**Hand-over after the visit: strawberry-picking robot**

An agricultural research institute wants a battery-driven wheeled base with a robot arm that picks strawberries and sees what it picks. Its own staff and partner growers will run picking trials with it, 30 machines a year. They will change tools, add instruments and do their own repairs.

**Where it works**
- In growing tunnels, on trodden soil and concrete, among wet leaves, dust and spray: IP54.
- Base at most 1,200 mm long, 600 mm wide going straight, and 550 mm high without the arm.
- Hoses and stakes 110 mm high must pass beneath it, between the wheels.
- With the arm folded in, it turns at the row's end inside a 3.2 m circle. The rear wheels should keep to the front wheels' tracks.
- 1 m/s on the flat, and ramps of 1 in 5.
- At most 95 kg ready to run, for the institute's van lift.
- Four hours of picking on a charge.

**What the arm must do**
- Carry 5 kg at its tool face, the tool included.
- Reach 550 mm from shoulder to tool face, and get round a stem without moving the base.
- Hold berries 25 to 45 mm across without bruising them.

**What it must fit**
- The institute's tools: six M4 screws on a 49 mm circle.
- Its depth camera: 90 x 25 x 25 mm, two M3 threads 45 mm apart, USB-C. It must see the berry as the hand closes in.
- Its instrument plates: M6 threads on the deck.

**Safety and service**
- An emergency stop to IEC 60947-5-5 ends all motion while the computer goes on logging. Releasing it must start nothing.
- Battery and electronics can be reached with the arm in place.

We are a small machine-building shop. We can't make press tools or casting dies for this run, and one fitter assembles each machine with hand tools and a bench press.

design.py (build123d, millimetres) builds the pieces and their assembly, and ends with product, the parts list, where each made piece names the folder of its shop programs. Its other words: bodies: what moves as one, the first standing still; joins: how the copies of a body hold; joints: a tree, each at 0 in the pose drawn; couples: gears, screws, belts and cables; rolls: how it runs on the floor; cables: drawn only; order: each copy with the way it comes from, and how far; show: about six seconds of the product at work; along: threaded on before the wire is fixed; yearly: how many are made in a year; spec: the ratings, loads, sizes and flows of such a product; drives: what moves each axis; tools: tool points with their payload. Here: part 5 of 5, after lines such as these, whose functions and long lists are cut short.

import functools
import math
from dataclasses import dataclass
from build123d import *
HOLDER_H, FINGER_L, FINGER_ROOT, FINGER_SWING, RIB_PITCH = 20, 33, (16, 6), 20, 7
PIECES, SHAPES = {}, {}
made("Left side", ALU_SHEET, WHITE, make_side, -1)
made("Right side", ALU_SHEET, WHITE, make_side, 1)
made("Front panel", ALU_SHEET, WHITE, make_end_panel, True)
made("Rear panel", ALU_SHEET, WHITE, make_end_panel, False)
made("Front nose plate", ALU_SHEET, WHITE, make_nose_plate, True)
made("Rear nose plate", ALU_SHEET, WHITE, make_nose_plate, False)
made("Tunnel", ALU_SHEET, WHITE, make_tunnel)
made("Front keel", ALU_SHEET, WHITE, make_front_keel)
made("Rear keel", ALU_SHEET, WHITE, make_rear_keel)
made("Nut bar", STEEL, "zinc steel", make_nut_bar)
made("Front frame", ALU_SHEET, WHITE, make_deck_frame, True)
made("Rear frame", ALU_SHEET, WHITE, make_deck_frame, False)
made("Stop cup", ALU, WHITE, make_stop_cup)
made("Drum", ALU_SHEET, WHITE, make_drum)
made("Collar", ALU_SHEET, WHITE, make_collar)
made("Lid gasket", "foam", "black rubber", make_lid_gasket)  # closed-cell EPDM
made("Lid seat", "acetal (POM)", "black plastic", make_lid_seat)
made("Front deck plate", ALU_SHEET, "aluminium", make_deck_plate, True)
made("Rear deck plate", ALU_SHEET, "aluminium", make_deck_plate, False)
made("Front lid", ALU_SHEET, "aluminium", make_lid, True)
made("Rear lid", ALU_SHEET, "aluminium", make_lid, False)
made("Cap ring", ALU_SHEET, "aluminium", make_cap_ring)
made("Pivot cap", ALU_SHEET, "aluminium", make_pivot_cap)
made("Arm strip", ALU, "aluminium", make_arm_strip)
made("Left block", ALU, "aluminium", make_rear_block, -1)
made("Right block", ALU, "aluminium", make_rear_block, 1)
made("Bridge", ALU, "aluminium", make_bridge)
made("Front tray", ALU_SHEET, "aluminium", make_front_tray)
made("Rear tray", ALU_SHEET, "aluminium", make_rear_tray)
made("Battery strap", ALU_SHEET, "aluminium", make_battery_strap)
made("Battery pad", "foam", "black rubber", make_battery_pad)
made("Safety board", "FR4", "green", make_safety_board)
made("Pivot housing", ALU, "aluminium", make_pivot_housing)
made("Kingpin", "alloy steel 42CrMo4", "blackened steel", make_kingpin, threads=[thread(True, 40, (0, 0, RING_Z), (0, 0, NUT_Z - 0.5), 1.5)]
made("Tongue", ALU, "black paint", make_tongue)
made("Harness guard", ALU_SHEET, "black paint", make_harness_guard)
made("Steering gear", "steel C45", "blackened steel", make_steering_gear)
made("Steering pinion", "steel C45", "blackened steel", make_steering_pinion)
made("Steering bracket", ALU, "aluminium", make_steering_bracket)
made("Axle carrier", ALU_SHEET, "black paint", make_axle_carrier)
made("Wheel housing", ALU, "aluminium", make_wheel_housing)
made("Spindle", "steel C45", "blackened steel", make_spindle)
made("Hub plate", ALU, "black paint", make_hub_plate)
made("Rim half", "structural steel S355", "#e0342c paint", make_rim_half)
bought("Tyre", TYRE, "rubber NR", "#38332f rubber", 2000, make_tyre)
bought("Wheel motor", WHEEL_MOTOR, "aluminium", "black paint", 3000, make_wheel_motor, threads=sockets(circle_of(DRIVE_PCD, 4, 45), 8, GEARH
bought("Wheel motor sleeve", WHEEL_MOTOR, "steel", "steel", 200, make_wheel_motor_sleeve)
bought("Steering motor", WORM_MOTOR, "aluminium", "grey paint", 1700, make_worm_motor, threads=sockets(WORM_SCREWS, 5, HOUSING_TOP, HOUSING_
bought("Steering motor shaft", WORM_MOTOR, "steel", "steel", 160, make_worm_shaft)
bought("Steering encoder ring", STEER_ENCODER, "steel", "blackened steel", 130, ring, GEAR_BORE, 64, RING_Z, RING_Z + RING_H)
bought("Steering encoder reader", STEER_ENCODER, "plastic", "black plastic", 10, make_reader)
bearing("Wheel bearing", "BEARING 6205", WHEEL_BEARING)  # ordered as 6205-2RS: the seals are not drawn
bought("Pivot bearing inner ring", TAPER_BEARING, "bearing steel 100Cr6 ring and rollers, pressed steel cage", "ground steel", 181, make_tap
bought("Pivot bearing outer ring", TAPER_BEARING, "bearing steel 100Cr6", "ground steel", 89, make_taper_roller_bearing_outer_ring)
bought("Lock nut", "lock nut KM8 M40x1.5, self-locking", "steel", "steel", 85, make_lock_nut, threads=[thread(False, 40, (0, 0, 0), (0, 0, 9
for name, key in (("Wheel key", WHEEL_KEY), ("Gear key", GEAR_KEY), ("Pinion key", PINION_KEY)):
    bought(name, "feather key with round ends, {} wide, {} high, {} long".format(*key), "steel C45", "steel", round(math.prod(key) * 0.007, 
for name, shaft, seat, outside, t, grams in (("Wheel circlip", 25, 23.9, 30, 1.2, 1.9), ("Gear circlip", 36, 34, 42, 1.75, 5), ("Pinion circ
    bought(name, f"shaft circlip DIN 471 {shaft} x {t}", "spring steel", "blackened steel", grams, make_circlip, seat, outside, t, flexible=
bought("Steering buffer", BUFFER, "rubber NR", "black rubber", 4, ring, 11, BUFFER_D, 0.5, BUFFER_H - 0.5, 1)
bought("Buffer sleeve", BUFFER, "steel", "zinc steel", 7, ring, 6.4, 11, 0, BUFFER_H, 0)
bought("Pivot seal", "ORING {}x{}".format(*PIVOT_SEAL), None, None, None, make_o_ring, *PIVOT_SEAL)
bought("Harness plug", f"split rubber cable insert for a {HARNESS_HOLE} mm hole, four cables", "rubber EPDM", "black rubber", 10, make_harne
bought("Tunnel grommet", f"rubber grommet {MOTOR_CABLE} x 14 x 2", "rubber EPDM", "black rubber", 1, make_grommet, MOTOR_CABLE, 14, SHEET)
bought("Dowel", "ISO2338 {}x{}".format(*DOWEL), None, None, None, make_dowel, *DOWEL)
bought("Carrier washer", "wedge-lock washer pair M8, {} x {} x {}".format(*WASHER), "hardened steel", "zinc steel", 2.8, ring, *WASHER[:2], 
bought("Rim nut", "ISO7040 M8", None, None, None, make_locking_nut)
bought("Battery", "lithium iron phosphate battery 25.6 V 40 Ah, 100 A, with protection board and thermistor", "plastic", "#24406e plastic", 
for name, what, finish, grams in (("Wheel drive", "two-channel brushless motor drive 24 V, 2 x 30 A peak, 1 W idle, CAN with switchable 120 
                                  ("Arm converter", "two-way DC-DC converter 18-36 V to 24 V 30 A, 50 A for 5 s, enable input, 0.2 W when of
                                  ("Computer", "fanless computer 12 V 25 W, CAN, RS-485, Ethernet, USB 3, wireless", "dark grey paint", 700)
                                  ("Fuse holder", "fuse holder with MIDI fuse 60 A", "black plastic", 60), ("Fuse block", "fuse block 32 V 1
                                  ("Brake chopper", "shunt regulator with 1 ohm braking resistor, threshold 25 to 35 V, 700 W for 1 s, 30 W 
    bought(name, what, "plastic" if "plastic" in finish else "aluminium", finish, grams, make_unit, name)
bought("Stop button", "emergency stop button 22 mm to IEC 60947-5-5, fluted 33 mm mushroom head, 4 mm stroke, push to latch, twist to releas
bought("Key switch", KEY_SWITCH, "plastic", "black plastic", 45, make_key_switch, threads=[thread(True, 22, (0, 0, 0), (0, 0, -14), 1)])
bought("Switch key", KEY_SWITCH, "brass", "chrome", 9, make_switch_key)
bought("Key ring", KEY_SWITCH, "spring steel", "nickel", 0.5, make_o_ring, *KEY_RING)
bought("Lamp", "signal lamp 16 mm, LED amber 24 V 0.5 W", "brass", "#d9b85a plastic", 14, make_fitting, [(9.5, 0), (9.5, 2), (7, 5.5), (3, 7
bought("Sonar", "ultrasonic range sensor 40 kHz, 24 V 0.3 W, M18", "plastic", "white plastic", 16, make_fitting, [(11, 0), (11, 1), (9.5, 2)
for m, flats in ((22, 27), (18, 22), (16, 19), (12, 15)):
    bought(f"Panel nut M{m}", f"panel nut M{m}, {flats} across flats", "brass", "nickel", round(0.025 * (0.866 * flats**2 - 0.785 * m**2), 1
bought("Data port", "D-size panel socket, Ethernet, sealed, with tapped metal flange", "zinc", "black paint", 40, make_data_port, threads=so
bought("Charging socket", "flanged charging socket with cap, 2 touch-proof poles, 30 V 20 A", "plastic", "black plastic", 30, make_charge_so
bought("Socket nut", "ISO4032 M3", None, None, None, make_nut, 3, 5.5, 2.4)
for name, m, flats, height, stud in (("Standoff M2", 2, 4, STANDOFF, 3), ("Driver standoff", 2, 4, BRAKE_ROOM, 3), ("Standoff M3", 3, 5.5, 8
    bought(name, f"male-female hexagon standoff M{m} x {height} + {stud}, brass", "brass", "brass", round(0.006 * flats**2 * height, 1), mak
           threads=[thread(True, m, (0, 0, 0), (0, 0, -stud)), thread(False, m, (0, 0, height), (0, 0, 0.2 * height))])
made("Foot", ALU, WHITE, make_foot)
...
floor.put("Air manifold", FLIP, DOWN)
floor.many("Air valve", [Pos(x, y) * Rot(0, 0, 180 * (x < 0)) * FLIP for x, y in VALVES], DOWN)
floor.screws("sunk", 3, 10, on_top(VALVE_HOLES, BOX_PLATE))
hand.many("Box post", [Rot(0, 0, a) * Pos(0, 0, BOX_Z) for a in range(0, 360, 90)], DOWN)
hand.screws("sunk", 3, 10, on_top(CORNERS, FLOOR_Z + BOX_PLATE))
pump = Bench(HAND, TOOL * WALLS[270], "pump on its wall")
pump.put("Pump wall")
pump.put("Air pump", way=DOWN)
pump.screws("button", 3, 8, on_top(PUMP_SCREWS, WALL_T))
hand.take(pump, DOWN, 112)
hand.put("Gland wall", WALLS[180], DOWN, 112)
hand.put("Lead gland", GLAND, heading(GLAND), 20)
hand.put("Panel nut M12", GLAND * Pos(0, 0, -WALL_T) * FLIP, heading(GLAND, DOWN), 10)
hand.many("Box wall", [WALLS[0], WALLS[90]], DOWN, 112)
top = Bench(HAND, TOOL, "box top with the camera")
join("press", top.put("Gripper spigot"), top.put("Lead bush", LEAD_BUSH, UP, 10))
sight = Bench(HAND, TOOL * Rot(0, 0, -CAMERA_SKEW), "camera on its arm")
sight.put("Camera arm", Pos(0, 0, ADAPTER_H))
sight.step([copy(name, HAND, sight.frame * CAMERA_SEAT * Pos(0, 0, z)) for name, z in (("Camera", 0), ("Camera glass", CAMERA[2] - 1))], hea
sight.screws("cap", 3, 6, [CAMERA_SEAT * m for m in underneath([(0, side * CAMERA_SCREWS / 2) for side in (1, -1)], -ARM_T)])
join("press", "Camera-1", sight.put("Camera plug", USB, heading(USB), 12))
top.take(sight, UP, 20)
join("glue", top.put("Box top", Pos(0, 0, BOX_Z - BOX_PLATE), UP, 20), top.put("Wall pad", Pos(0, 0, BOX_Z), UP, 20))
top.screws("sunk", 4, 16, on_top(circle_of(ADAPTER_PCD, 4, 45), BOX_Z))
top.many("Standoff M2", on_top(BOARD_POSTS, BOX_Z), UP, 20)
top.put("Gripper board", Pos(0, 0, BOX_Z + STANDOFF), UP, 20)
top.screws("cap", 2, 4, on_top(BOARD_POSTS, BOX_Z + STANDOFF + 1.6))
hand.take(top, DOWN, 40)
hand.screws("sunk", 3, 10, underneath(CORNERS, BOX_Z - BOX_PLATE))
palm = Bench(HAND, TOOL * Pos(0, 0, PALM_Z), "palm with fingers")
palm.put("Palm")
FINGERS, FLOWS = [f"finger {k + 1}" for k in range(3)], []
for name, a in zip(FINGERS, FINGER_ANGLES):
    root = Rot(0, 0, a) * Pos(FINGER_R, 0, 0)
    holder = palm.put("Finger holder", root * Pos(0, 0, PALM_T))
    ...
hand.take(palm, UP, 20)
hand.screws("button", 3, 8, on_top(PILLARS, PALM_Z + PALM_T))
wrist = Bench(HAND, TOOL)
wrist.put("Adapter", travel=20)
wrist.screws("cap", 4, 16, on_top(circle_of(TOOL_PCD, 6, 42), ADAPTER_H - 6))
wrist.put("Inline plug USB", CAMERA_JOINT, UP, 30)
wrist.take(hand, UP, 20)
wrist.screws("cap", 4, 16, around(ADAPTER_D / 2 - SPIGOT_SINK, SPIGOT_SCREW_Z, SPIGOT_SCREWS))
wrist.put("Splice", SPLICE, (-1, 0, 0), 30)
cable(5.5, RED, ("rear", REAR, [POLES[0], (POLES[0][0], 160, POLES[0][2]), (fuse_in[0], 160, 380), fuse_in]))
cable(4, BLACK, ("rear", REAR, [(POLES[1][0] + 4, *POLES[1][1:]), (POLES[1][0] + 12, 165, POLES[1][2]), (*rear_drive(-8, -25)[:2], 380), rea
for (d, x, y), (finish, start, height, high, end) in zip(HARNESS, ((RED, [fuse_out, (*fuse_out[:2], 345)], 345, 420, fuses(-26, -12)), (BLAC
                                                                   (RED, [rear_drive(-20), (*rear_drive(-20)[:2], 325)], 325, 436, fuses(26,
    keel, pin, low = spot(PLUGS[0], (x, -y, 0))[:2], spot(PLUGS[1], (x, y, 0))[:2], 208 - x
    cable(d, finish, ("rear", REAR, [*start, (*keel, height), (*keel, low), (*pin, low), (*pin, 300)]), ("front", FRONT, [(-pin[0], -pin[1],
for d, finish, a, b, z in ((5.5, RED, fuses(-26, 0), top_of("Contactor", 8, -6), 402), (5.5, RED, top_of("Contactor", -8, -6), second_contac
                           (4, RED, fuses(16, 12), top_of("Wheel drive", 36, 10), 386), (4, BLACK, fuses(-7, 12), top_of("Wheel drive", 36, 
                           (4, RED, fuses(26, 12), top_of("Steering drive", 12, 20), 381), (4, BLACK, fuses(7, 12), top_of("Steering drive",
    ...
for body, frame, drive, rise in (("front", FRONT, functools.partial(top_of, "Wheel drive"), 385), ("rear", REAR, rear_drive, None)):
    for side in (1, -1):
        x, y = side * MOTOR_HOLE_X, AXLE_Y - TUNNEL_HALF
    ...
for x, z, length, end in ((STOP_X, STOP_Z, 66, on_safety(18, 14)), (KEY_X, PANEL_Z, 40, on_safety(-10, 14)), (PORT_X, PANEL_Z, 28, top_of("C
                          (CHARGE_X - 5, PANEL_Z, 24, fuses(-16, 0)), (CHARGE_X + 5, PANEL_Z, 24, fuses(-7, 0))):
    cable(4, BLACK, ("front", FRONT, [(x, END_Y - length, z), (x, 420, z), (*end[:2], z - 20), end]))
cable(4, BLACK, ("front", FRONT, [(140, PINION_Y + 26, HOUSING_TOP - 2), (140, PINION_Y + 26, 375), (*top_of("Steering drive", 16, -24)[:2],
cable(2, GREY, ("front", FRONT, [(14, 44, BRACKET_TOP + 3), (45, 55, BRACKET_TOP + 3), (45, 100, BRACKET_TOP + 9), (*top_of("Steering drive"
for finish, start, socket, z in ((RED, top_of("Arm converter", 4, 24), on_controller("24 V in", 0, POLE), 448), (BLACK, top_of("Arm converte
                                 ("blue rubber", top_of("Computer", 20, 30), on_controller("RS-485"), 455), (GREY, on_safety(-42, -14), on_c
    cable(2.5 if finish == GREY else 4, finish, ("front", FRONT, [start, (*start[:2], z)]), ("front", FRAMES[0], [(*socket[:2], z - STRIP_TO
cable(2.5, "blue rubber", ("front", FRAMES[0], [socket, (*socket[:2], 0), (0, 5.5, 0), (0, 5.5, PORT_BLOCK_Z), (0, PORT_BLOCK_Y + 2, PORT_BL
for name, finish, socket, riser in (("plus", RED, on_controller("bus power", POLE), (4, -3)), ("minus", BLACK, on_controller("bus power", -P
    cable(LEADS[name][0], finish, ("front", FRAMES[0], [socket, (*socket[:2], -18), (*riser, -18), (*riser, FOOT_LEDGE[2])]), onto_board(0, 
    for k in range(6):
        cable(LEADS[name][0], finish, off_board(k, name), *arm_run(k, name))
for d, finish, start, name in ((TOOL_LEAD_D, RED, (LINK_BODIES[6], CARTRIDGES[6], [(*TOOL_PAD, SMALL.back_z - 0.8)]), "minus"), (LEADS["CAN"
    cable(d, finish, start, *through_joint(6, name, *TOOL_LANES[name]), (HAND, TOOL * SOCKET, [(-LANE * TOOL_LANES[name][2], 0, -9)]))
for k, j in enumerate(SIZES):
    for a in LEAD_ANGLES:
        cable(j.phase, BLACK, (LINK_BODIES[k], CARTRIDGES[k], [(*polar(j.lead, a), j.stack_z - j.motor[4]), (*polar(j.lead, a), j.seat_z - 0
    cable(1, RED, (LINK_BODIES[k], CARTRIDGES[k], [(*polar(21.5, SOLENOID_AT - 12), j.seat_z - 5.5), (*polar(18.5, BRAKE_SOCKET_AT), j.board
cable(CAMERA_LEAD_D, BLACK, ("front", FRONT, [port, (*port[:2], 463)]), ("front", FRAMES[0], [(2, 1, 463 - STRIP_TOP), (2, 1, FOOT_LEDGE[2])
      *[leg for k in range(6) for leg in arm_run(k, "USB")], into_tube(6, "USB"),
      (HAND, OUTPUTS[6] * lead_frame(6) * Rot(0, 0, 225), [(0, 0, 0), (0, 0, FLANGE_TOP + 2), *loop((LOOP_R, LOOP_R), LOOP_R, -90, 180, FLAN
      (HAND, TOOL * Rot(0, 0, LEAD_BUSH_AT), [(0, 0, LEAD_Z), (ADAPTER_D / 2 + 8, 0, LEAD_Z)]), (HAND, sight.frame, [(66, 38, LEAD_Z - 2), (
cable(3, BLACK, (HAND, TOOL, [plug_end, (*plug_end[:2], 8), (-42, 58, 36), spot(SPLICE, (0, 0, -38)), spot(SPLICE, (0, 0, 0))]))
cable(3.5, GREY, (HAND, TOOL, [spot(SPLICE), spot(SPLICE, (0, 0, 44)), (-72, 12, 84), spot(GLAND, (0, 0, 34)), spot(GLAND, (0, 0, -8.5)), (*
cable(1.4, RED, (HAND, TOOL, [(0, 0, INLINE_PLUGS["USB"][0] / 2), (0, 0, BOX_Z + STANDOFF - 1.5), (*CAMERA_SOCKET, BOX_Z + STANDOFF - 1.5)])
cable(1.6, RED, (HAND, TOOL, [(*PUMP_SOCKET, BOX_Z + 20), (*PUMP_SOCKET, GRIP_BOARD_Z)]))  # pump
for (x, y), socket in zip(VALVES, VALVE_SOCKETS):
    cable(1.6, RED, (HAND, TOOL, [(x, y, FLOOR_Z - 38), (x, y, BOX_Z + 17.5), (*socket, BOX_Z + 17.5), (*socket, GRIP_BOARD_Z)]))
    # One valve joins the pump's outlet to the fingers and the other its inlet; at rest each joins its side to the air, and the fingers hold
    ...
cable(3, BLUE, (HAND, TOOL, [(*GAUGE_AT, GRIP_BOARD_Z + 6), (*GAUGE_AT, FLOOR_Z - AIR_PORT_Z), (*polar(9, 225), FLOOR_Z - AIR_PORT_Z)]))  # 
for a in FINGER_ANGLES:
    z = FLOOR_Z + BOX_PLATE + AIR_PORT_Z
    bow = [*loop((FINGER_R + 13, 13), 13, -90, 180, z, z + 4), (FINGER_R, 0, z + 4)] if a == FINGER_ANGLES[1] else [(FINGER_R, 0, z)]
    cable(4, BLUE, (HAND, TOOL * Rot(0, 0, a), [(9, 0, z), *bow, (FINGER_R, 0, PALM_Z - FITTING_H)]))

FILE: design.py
def copies(name):
    shape = SHAPES[name]()
    return [place * shape for place in PLACES[name]]


if __name__ == "__main__":
    assembly = Compound(children=[
        *copies("Left side"),  # Left side
        *copies("Right side"),  # Right side
        *copies("Front panel"),  # Front panel
        *copies("Rear panel"),  # Rear panel
        *copies("Front nose plate"),  # Front nose plate
        *copies("Rear nose plate"),  # Rear nose plate
        *copies("Tunnel"),  # Tunnel
        *copies("Front keel"),  # Front keel
        *copies("Rear keel"),  # Rear keel
        *copies("Nut bar"),  # Nut bar
        *copies("Front frame"),  # Front frame
        *copies("Rear frame"),  # Rear frame
        *copies("Stop cup"),  # Stop cup
        *copies("Drum"),  # Drum
        *copies("Collar"),  # Collar
        *copies("Lid gasket"),  # Lid gasket
        *copies("Lid seat"),  # Lid seat
        *copies("Front deck plate"),  # Front deck plate
        *copies("Rear deck plate"),  # Rear deck plate
        *copies("Front lid"),  # Front lid
        *copies("Rear lid"),  # Rear lid
        *copies("Cap ring"),  # Cap ring
        *copies("Pivot cap"),  # Pivot cap
        *copies("Arm strip"),  # Arm strip
        *copies("Left block"),  # Left block
        *copies("Right block"),  # Right block
        *copies("Bridge"),  # Bridge
        *copies("Front tray"),  # Front tray
        *copies("Rear tray"),  # Rear tray
        *copies("Battery strap"),  # Battery strap
        *copies("Battery pad"),  # Battery pad
        *copies("Safety board"),  # Safety board
        *copies("Pivot housing"),  # Pivot housing
        *copies("Kingpin"),  # Kingpin
        *copies("Tongue"),  # Tongue
        *copies("Harness guard"),  # Harness guard
        *copies("Steering gear"),  # Steering gear
        *copies("Steering pinion"),  # Steering pinion
        *copies("Steering bracket"),  # Steering bracket
        *copies("Axle carrier"),  # Axle carrier
        *copies("Wheel housing"),  # Wheel housing
        *copies("Spindle"),  # Spindle
        *copies("Hub plate"),  # Hub plate
        *copies("Rim half"),  # Rim half
        *copies("Tyre"),  # Tyre
        *copies("Wheel motor"),  # Wheel motor
        *copies("Wheel motor sleeve"),  # Wheel motor sleeve
        *copies("Steering motor"),  # Steering motor
        *copies("Steering motor shaft"),  # Steering motor shaft
        *copies("Steering encoder ring"),  # Steering encoder ring
        *copies("Steering encoder reader"),  # Steering encoder reader
        *copies("Wheel bearing inner ring"),  # Wheel bearing inner ring
        *copies("Wheel bearing outer ring"),  # Wheel bearing outer ring
        *copies("Pivot bearing inner ring"),  # Pivot bearing inner ring
        *copies("Pivot bearing outer ring"),  # Pivot bearing outer ring
        *copies("Lock nut"),  # Lock nut
        *copies("Wheel key"),  # Wheel key
        *copies("Gear key"),  # Gear key
        *copies("Pinion key"),  # Pinion key
        *copies("Wheel circlip"),  # Wheel circlip
        *copies("Gear circlip"),  # Gear circlip
        *copies("Pinion circlip"),  # Pinion circlip
        *copies("Steering buffer"),  # Steering buffer
        *copies("Buffer sleeve"),  # Buffer sleeve
        *copies("Pivot seal"),  # Pivot seal
        *copies("Harness plug"),  # Harness plug
        *copies("Tunnel grommet"),  # Tunnel grommet
        *copies("Dowel"),  # Dowel
        *copies("Carrier washer"),  # Carrier washer
        *copies("Rim nut"),  # Rim nut
        *copies("Battery"),  # Battery
        *copies("Wheel drive"),  # Wheel drive
        *copies("Arm converter"),  # Arm converter
        *copies("Steering drive"),  # Steering drive
        *copies("Computer"),  # Computer
        *copies("Contactor"),  # Contactor
        *copies("Fuse holder"),  # Fuse holder
        *copies("Fuse block"),  # Fuse block
        *copies("Brake chopper"),  # Brake chopper
        *copies("Stop button"),  # Stop button
        *copies("Key switch"),  # Key switch
        *copies("Switch key"),  # Switch key
        *copies("Key ring"),  # Key ring
        *copies("Lamp"),  # Lamp
        *copies("Sonar"),  # Sonar
        *copies("Panel nut M22"),  # Panel nut M22
        *copies("Panel nut M18"),  # Panel nut M18
        *copies("Panel nut M16"),  # Panel nut M16
        *copies("Panel nut M12"),  # Panel nut M12
        *copies("Data port"),  # Data port
        *copies("Charging socket"),  # Charging socket
        *copies("Socket nut"),  # Socket nut
        *copies("Standoff M2"),  # Standoff M2
        *copies("Driver standoff"),  # Driver standoff
        *copies("Standoff M3"),  # Standoff M3
        *copies("Tongue post"),  # Tongue post
        *copies("Keel post"),  # Keel post
        *copies("Foot"),  # Foot
        *copies("Shoulder"),  # Shoulder
        *copies("Upper arm"),  # Upper arm
        *copies("Elbow"),  # Elbow
        *copies("Forearm"),  # Forearm
        *copies("Wrist"),  # Wrist
        *copies("Hand link"),  # Hand link
        *copies("Tool flange"),  # Tool flange
        *copies("Port block"),  # Port block
        *copies("Controller board"),  # Controller board
        *copies("Driver board"),  # Driver board
        *copies("Large output flange"),  # Large output flange
        *copies("Large retainer"),  # Large retainer
        *copies("Large bearing housing"),  # Large bearing housing
        *copies("Large motor housing"),  # Large motor housing
        *copies("Large brake seat"),  # Large brake seat
        *copies("Large rotor shaft"),  # Large rotor shaft
        *copies("Large cable tube"),  # Large cable tube
        *copies("Large band"),  # Large band
        *copies("Large brake washer"),  # Large brake washer
        *copies("Large ear cap"),  # Large ear cap
        *copies("Large barrel plug"),  # Large barrel plug
        *copies("Large circular spline"),  # Large circular spline
        *copies("Large flexspline"),  # Large flexspline
        *copies("Large wave generator"),  # Large wave generator
        *copies("Large stator"),  # Large stator
        *copies("Large rotor"),  # Large rotor
        *copies("Large lip seal"),  # Large lip seal
        *copies("Large disc spring"),  # Large disc spring
        *copies("Large dowel"),  # Large dowel
        *copies("Large roller bearing inner ring"),  # Large roller bearing inner ring
        *copies("Large roller bearing outer ring"),  # Large roller bearing outer ring
        *copies("Medium output flange"),  # Medium output flange
        *copies("Medium retainer"),  # Medium retainer
        *copies("Medium bearing housing"),  # Medium bearing housing
        *copies("Medium motor housing"),  # Medium motor housing
        *copies("Medium brake seat"),  # Medium brake seat
        *copies("Medium rotor shaft"),  # Medium rotor shaft
        *copies("Medium cable tube"),  # Medium cable tube
        *copies("Medium band"),  # Medium band
        *copies("Medium brake washer"),  # Medium brake washer
        *copies("Medium ear cap"),  # Medium ear cap
        *copies("Medium barrel plug"),  # Medium barrel plug
        *copies("Medium circular spline"),  # Medium circular spline
        *copies("Medium flexspline"),  # Medium flexspline
        *copies("Medium wave generator"),  # Medium wave generator
        *copies("Medium stator"),  # Medium stator
        *copies("Medium rotor"),  # Medium rotor
        *copies("Medium lip seal"),  # Medium lip seal
        *copies("Medium disc spring"),  # Medium disc spring
        *copies("Medium dowel"),  # Medium dowel
        *copies("Medium roller bearing inner ring"),  # Medium roller bearing inner ring
        *copies("Medium roller bearing outer ring"),  # Medium roller bearing outer ring
        *copies("Small output flange"),  # Small output flange
        *copies("Small retainer"),  # Small retainer
        *copies("Small bearing housing"),  # Small bearing housing
        *copies("Small motor housing"),  # Small motor housing
        *copies("Small brake seat"),  # Small brake seat
        *copies("Small rotor shaft"),  # Small rotor shaft
        *copies("Small cable tube"),  # Small cable tube
        *copies("Small band"),  # Small band
        *copies("Small brake washer"),  # Small brake washer
        *copies("Small ear cap"),  # Small ear cap
        *copies("Small barrel plug"),  # Small barrel plug
        *copies("Small circular spline"),  # Small circular spline
        *copies("Small flexspline"),  # Small flexspline
        *copies("Small wave generator"),  # Small wave generator
        *copies("Small stator"),  # Small stator
        *copies("Small rotor"),  # Small rotor
        *copies("Small lip seal"),  # Small lip seal
        *copies("Small disc spring"),  # Small disc spring
        *copies("Small dowel"),  # Small dowel
        *copies("Small roller bearing inner ring"),  # Small roller bearing inner ring
        *copies("Small roller bearing outer ring"),  # Small roller bearing outer ring
        *copies("Wide brake star"),  # Wide brake star
        *copies("Wide brake hub"),  # Wide brake hub
        *copies("Wide spring collar"),  # Wide spring collar
        *copies("Wide tail bearing inner ring"),  # Wide tail bearing inner ring
        *copies("Wide tail bearing outer ring"),  # Wide tail bearing outer ring
        *copies("Wide brake solenoid"),  # Wide brake solenoid
        *copies("Wide rotor bearing inner ring"),  # Wide rotor bearing inner ring
        *copies("Wide rotor bearing outer ring"),  # Wide rotor bearing outer ring
        *copies("Wide tube seal"),  # Wide tube seal
        *copies("Wide wave washer"),  # Wide wave washer
        *copies("Wide output encoder ring"),  # Wide output encoder ring
        *copies("Narrow brake star"),  # Narrow brake star
        *copies("Narrow brake hub"),  # Narrow brake hub
        *copies("Narrow spring collar"),  # Narrow spring collar
        *copies("Narrow tail bearing inner ring"),  # Narrow tail bearing inner ring
        *copies("Narrow tail bearing outer ring"),  # Narrow tail bearing outer ring
        *copies("Narrow brake solenoid"),  # Narrow brake solenoid
        *copies("Narrow rotor bearing inner ring"),  # Narrow rotor bearing inner ring
        *copies("Narrow rotor bearing outer ring"),  # Narrow rotor bearing outer ring
        *copies("Narrow tube seal"),  # Narrow tube seal
        *copies("Narrow wave washer"),  # Narrow wave washer
        *copies("Narrow output encoder ring"),  # Narrow output encoder ring
        *copies("Rotor encoder ring"),  # Rotor encoder ring
        *copies("Ring set screw"),  # Ring set screw
        *copies("Blanking screw"),  # Blanking screw
        *copies("Clocking pin"),  # Clocking pin
        *copies("Lead bridge"),  # Lead bridge
        *copies("Inline plug power"),  # Inline plug power
        *copies("Inline plug signal"),  # Inline plug signal
        *copies("Inline plug USB"),  # Inline plug USB
        *copies("Network socket"),  # Network socket
        *copies("Tool socket"),  # Tool socket
        *copies("Tool plug"),  # Tool plug
        *copies("Adapter"),  # Adapter

        *copies("Gripper spigot"),  # Gripper spigot
        *copies("Camera arm"),  # Camera arm
        *copies("Box top"),  # Box top
        *copies("Box floor"),  # Box floor
        *copies("Box post"),  # Box post
        *copies("Box wall"),  # Box wall
        *copies("Pump wall"),  # Pump wall
        *copies("Gland wall"),  # Gland wall
        *copies("Wall pad"),  # Wall pad
        *copies("Pillar"),  # Pillar
        *copies("Palm"),  # Palm
        *copies("Finger holder"),  # Finger holder
        *copies("Finger clamp"),  # Finger clamp
        *copies("Finger"),  # Finger
        *copies("Gripper board"),  # Gripper board
        *copies("Camera"),  # Camera
        *copies("Camera glass"),  # Camera glass
        *copies("Camera plug"),  # Camera plug
        *copies("Air pump"),  # Air pump
        *copies("Air valve"),  # Air valve
        *copies("Air distributor"),  # Air distributor
        *copies("Air manifold"),  # Air manifold
        *copies("Air fitting"),  # Air fitting
        *copies("Lead gland"),  # Lead gland
        *copies("Lead bush"),  # Lead bush
        *copies("Splice"),  # Splice
        *copies("Cap screw M6x16"),  # Cap screw M6x16
        *copies("Cap screw M5x16"),  # Cap screw M5x16
        *copies("Cap screw M3x12"),  # Cap screw M3x12
        *copies("Cap screw M6x20"),  # Cap screw M6x20
        *copies("Cap screw M8x25"),  # Cap screw M8x25
        *copies("Cap screw M8x20"),  # Cap screw M8x20
        *copies("Hexagon screw M8x16"),  # Hexagon screw M8x16
        *copies("Button screw M3x6"),  # Button screw M3x6
        *copies("Button screw M3x8"),  # Button screw M3x8
        *copies("Cap screw M3x8"),  # Cap screw M3x8
        *copies("Countersunk screw M3x8"),  # Countersunk screw M3x8
        *copies("Cap screw M3x6"),  # Cap screw M3x6
        *copies("Countersunk screw M8x16"),  # Countersunk screw M8x16
        *copies("Cap screw M3x5"),  # Cap screw M3x5
        *copies("Countersunk screw M3x10"),  # Countersunk screw M3x10
        *copies("Button screw M5x10"),  # Button screw M5x10
        *copies("Countersunk screw M5x20"),  # Countersunk screw M5x20
        *copies("Countersunk screw M5x16"),  # Countersunk screw M5x16
        *copies("Cap screw M2x6"),  # Cap screw M2x6
        *copies("Cap screw M3x35"),  # Cap screw M3x35
        *copies("Cap screw M4x20"),  # Cap screw M4x20
        *copies("Cap screw M2x4"),  # Cap screw M2x4
        *copies("Cap screw M2x8"),  # Cap screw M2x8
        *copies("Cap screw M3x18"),  # Cap screw M3x18
        *copies("Cap screw M5x30"),  # Cap screw M5x30
        *copies("Cap screw M3x30"),  # Cap screw M3x30
        *copies("Cap screw M4x16"),  # Cap screw M4x16
        *copies("Cap screw M3x28"),  # Cap screw M3x28
        *copies("Cap screw M3x16"),  # Cap screw M3x16
        *copies("Countersunk screw M4x16"),  # Countersunk screw M4x16
    ])

REACH = dict(zip(AXES, (35, -55, -20, 45, -15, -40, -30)))
grip = lambda angle: dict.fromkeys(FINGERS, angle)
product = {
    "name": "Strawberry-picking robot with articulated four-wheel base and seven-axis arm",
    "yearly": 30,
    "pieces": PIECES,
    "bodies": BODIES,
    "joins": JOINS,
    "joints": JOINTS,
    "couples": COUPLES,
    "drives": DRIVES,
    "tools": [{"on": "Tool flange-1", "at": spot(TOOL), "payload_kg": 5}],
    "rolls": {"along": [0, -1, 0], "wheels": WHEELS},
    # Supply rails:
    #   battery, 25.6 V, 60 A fuse, 10 mm2 through the kingpin to the fuse block: the contactors, the safety board (5 A) and the charging socket (20 A, two leads of 4 mm2)
    #   drive rail, 25.6 V, through both contactors in series to the block's second bank of six fuses: two wheel drives (25 A each, 4 mm2; two motors of 200 W with Hall sensors and brakes), the steering drive (10 A; 100 W motor, ring encoder),
    #     the arm's converter (40 A, 10 mm2), a brake chopper set to 31 V (25 A, 2.5 mm2) and the precharge lead (2 A)
    #   arm rail, 24 V, 30 A and 50 A for 5 s, 4 mm2 from the converter: a brake chopper set to 27 V (2.5 mm2), the controller board with its 30 A fuse, then 2.5 mm2, plugs of 35 A and the CAN pair to seven driver boards (each with motor, brake solenoid and two encoder rings)
    #     A large joint takes 13 A at its rated torque and full speed and 30 A at its peak, a medium one 8 and 19 A, a small one 3 and 8 A. The controller shares the rail out among them.
    #     The converter returns the braking current to the battery. Once it is cut off, the chopper takes up to 729 W; the shoulder gives back 155 W as it lowers its rated load, and 377 W at its peak.
    #   tool rail, 24 V, self-resetting 1.1 A fuse on the last driver board, through socket, splice and gland: the gripper board with its 1 A fuse (pump, two valves, and an isolated 5 V, 0.6 A for the camera; 0.5 A in all)
    #   12 V, 3 A, from the safety board: the computer; its Ethernet goes to the data port, its RS-485 to the controller, its CAN to the drives and the safety board, its USB 2.0 through all seven joints to the camera
    # The key switch feeds the safety board. Each of the stop button's two contacts drops one self-holding relay and its contactor, either of which cuts every drive, and the computer stays on. Twisting the
    # button free starts nothing: the relays pull in again only at the key's start position. If both mirror contacts then show the contactors open, the board charges the drive rail through 10 ohm; with the
    # converter off, the idle drives take 3.3 W and the rail reaches 93%. The contactors close above 90%, and only then does the run line, fed through the second relay, enable converter and controller.
    # When that line drops, the controller stops all joints over CAN. Each driver also watches its own bus: under 20 V or over 29 V it shorts its motor and lets its brake pin fall.
    # Lamps and range sensors hang on the safety board in front and on the wheel drive behind. These two also end the base's CAN bus, each with 120 ohm.
    "cables": CABLES,
    "order": ORDER,
    "show": [
        {"move": {"roll": 350}, "seconds": 1.2},
        {"move": {"steering": 18}, "seconds": 0.6},
        {"move": {"steering": -14, **REACH, **grip(-FINGER_SWING)}, "seconds": 1.6},
        {"move": grip(FINGER_SWING), "seconds": 0.5},
        {"move": {AXES[6]: -120, AXES[3]: 30}, "seconds": 0.7},
        {"move": {"steering": 0, **dict.fromkeys(AXES, 0)}, "seconds": 1.5},
        {"move": grip(0), "seconds": 0.4},
    ],
    "spec": {
        "grams": 72000,
        "volts": 24,
        "flows": FLOWS,
        "mates": [["Tool flange-1", "PCD 49"]],
    },
}
